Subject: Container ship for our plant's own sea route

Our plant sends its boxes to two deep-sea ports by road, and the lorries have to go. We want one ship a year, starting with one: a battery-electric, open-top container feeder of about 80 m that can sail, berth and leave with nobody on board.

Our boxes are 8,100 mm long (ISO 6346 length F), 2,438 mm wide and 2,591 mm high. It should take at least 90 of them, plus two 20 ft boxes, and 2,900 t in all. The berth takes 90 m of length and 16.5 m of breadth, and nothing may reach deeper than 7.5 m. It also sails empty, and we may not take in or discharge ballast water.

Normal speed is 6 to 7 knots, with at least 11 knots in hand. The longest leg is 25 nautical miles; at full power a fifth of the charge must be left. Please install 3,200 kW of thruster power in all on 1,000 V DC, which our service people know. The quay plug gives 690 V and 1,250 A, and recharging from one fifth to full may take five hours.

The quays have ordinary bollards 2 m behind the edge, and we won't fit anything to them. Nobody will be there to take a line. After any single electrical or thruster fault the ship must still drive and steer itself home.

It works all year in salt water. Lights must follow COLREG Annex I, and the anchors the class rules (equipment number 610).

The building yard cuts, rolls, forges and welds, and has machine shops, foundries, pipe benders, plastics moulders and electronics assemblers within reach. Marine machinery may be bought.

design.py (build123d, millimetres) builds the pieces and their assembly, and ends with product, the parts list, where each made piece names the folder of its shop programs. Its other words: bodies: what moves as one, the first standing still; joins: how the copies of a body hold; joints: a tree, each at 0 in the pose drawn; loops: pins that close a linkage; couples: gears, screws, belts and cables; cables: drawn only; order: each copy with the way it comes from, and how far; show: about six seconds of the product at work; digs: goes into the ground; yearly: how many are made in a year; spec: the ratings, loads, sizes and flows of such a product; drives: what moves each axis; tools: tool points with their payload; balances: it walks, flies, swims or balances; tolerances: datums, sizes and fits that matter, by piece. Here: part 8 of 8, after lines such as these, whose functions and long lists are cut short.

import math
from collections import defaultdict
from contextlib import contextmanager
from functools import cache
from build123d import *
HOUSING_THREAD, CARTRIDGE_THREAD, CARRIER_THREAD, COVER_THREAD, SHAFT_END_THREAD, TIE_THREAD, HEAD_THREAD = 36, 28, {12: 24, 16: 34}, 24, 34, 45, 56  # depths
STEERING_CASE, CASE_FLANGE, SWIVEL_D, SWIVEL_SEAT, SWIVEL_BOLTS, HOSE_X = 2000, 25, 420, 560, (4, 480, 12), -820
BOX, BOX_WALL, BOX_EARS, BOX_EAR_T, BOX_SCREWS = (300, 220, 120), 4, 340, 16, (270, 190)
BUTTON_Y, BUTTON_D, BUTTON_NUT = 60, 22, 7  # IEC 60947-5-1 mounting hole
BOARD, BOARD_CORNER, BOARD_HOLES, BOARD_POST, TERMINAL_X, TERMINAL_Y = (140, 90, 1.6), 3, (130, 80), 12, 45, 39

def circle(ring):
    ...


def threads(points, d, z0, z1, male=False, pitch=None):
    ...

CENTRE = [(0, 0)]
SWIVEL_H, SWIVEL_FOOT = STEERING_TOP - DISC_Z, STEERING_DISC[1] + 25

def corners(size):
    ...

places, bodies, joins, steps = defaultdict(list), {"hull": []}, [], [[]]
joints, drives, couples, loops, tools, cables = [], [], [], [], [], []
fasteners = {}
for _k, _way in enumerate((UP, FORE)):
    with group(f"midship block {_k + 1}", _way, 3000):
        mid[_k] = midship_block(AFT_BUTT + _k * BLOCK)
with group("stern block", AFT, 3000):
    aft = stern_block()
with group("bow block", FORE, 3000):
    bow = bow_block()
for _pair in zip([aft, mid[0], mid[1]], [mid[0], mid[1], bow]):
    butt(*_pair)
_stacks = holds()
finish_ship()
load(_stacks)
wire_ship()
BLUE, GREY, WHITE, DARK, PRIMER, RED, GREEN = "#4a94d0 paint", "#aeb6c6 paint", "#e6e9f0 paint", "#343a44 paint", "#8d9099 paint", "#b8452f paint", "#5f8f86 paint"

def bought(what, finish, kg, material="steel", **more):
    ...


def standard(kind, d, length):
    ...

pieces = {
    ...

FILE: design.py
    "Navigation rack": bought("navigation, positioning and power management computers with gyrocompass, AIS and 24 V backup", "#2c3038 paint", 700),
    "Fire suppression skid": bought("gas fire suppression cylinders with valves", RED, 1300),
    "Bilge pump": bought("bilge pump 400 V 15 kW with level switch and suction valves, on its steel seat", GREEN, 380),
    "Vent head": bought("weld-on steel vent trunk with two flameproof fans 400 V 1.1 kW, fire dampers, gas detector, relief flap, and self-closing weathertight flaps on inlet and outlet", DARK, 420),
    "Air pipe head": bought("weld-on steel air pipe DN65 with ball-float head", DARK, 20),
    "Drain flap": bought("non-return drain flap 380 x 150 in its weld-on steel frame", PRIMER, 18),
    "Hydraulic power pack": bought("hydraulic power pack 160 bar 400 V 4 kW on its steel seat", GREEN, 420),
    "Box cooler": bought("box cooler 150 kW in its weld-in steel sea chest", GREEN, 650),
    "Shore inlet": bought("shore power inlet 690 V 1250 A with earth and pilot contacts, in a steel deck box, IP66", "#c8ccc8 paint", 160),
    "Watertight door": bought("watertight steel door 1800 x 700 in its weld-on frame", PRIMER, 190),
    "Deck hatch": bought("weathertight steel hatch 1300 x 1600 with weld-on coaming and ladder", DARK, 480),
    "Room hatch": bought("gastight steel fire hatch 800 x 800 with weld-on coaming and ladder", PRIMER, 140),
    "Cofferdam hatch": bought("flush weathertight steel hatch 1100 x 800 with weld-on frame and ladder", GREY, 330),
    "Manhole cover": bought("bolted steel manhole cover 600 x 400 with gasket and weld-on ring", PRIMER, 55),
    "Ladder": bought("steel ladder 2.5 m with weld-on bracket", PRIMER, 40),
    "Storm valve": bought("steel scupper pipe DN100 with non-return flap and weld-on flange", DARK, 35),
    "Stern fairlead": bought("cast steel bell-mouth fairlead with a round throat of 94 mm, for the bulwark", DARK, 270),
    "Bow fairlead": bought("cast steel bell-mouth fairlead with a round throat of 94 mm, on its deck stand", DARK, 480),
    "Transit seal": bought("watertight cable transit seal 240", "black rubber", 1.5, "rubber EPDM"),
    "Control box": bought("die-cast enclosure 300 x 220 x 124, IP66, with lid gasket and cable glands", "#c8ccc8 paint", 3.2, "aluminium", threads=threads(corners(BOARD_HOLES), 3, BOARD_POST, BOX_WALL) + threads(corners(BOX_SCREWS), 6, BOX[2], BOX[2] - 16)),
    "Control box lid": bought("enclosure lid 300 x 220", "#c8ccc8 paint", 0.7, "aluminium"),
    "Emergency stop button": bought("emergency stop switch 22 mm, two break contacts", "red plastic", 0.09, "PA6", threads=threads(CENTRE, BUTTON_D, 0, -20, True, 1.5)),
    "Button lock nut": bought("lock nut M22 x 1.5", "black plastic", 0.004, "PA6", threads=threads(CENTRE, BUTTON_D, 0, BUTTON_NUT, pitch=1.5)),
    "Grommet": bought("cable grommet 70 x 50", "black rubber", 0.04, "rubber EPDM"),
    "Container": bought("container 8100 x 2438 x 2591, ISO 6346 size F2, empty", "#62bdf5 paint", 2750, prop=True),
    "Short container": bought("ISO 668 1CC container, empty", "#62bdf5 paint", 2200, prop=True),
    **{name: standard(*size) for name, size in fasteners.items()},
}
pieces["Swivel stator"]["threads"] = threads(circle(SWIVEL_BOLTS), SWIVEL_BOLTS[2], SWIVEL_H, SWIVEL_H - COVER_THREAD)


def every(word, value):
    return {d["joint"]: value for d in drives if d["joint"].endswith(word)}


BERTHING = (
    (0.8, every("pod pitch", 25) | {"camera": 90} | every("windlass", 360)),
    (1.1, {"port pod steering": 180, "starboard pod steering": 90} | every("shoulder", -90)),
    (1.1, {"port pod steering": 90, "camera": 170} | every("elbow 1", -135) | every("pod pitch", -20) | every("windlass", 0)),
    (0.8, every("arm slew", -25) | every("elbow 2", -165) | {"fore arm shoulder": -72}),
    (0.9, {"aft arm shoulder": -72, "fore arm slew": -110} | every("wrist roll", 120)),
    (1.3, {"aft arm shoulder": -32, "aft arm elbow 1": -126, "aft arm wrist pitch": 35, "fore arm shoulder": -43, "fore arm elbow 1": -102, "fore arm wrist pitch": -35}
     | every("wrist yaw", 20) | every("winch", 360) | every("pod pitch", 0)),
)
show, _time = [], 0
for _seconds, _move in BERTHING:
    _time += _seconds
    show.append({"move": _move | every("propeller", round(360 * _time)) | {"radar": round(144 * _time)}, "seconds": _seconds})

product = {
    "name": "Autonomous electric container ship",
    "yearly": 1,
    "pieces": pieces,
    "bodies": bodies,
    # Welds: submerged-arc butts and MAG fillets; MIG on the fore mast. Every seam where hull plates meet is welded tight; only those that hold a plate in place are listed
    # A bought unit that is listed as welded is welded by its steel seat, frame or strap. O-rings, grommets and transit seals that are listed as pressed hold by their squeeze
    "joins": joins,
    "joints": joints,
    "loops": loops,
    "couples": couples,
    "drives": drives,
    "tools": tools,
    "digs": ["Anchor-1", "Anchor-2"],
    "tolerances": {"together": [["Propeller shaft", hub] for hub in ("Inner hub half", "Tunnel propeller")]},  # the dowel holes are reamed with the hub bolted to its shaft
    "balances": True,  # it floats; ashore it stands on keel blocks
    # Rails, one of each to port and to starboard:
    #   1000 V DC, 2500 A: ten battery strings (250 A each), through the switchboards' fuses and main switches; in port, shore inlet and shore converter charge both buses over the tie.
    #   690 V AC: an inverter to each pod motor, 830 A, and to each tunnel motor, 650 A. The speed encoders' pairs run in the same cables.
    #   400 V AC, 360 A: the aft converters and transformers feed steering motors (22 A), power packs (8 A), aft winches (36 A), aft arm (90 A), pumps (28 A each), cooling skids (32 A) and the vent heads' fans (5 A);
    #     the bow converters feed fore winches, windlasses (22 A), fore arm, and the pumps and fans there. The cables carry the brake and encoder cores too, and a windlass's the 24 V that lets go its brake and stopper;
    #     in an arm one hybrid cable loops from drive to drive and on to magnet and lidar.
    #   24 V DC, 40 A, backed up: navigation rack and bow switchboard to control boxes, domes, antennas, radar, camera, lidar, lanterns and horn. Each pitch encoder's cable passes the slip rings of oil union and swivel.
    #   Network: from each navigation rack to the inverters, converters and switchboards at both ends, and from the switchboards to each string's BMS.
    #   Stop: each button breaks the relays of its stop board. A thruster room's opens the safe-torque-off inputs of its inverter (aft, of the steering's and the power pack's drivers in its converter too), a deck's only those of the deck gear's drivers, in both converters at that end;
    #     the brakes close, and the propellers run down.
    #   Earth: the hull. Each cabinet and string has a strap of its own; motors and boxes have an earth core in their cable.
    # Cables and hoses that run in parallel between the same two units are drawn as one, and their trays, glands and plugs are left out
    "cables": cables,
    "order": steps[0],
    "show": show,
    "spec": {
        "size": [80000, 14800, None],
        "grams": 1400 * 10 ** 6,
        "volts": 1000,
        "watts": 3200000,
        "use": "outdoor, salt water",
    },
}
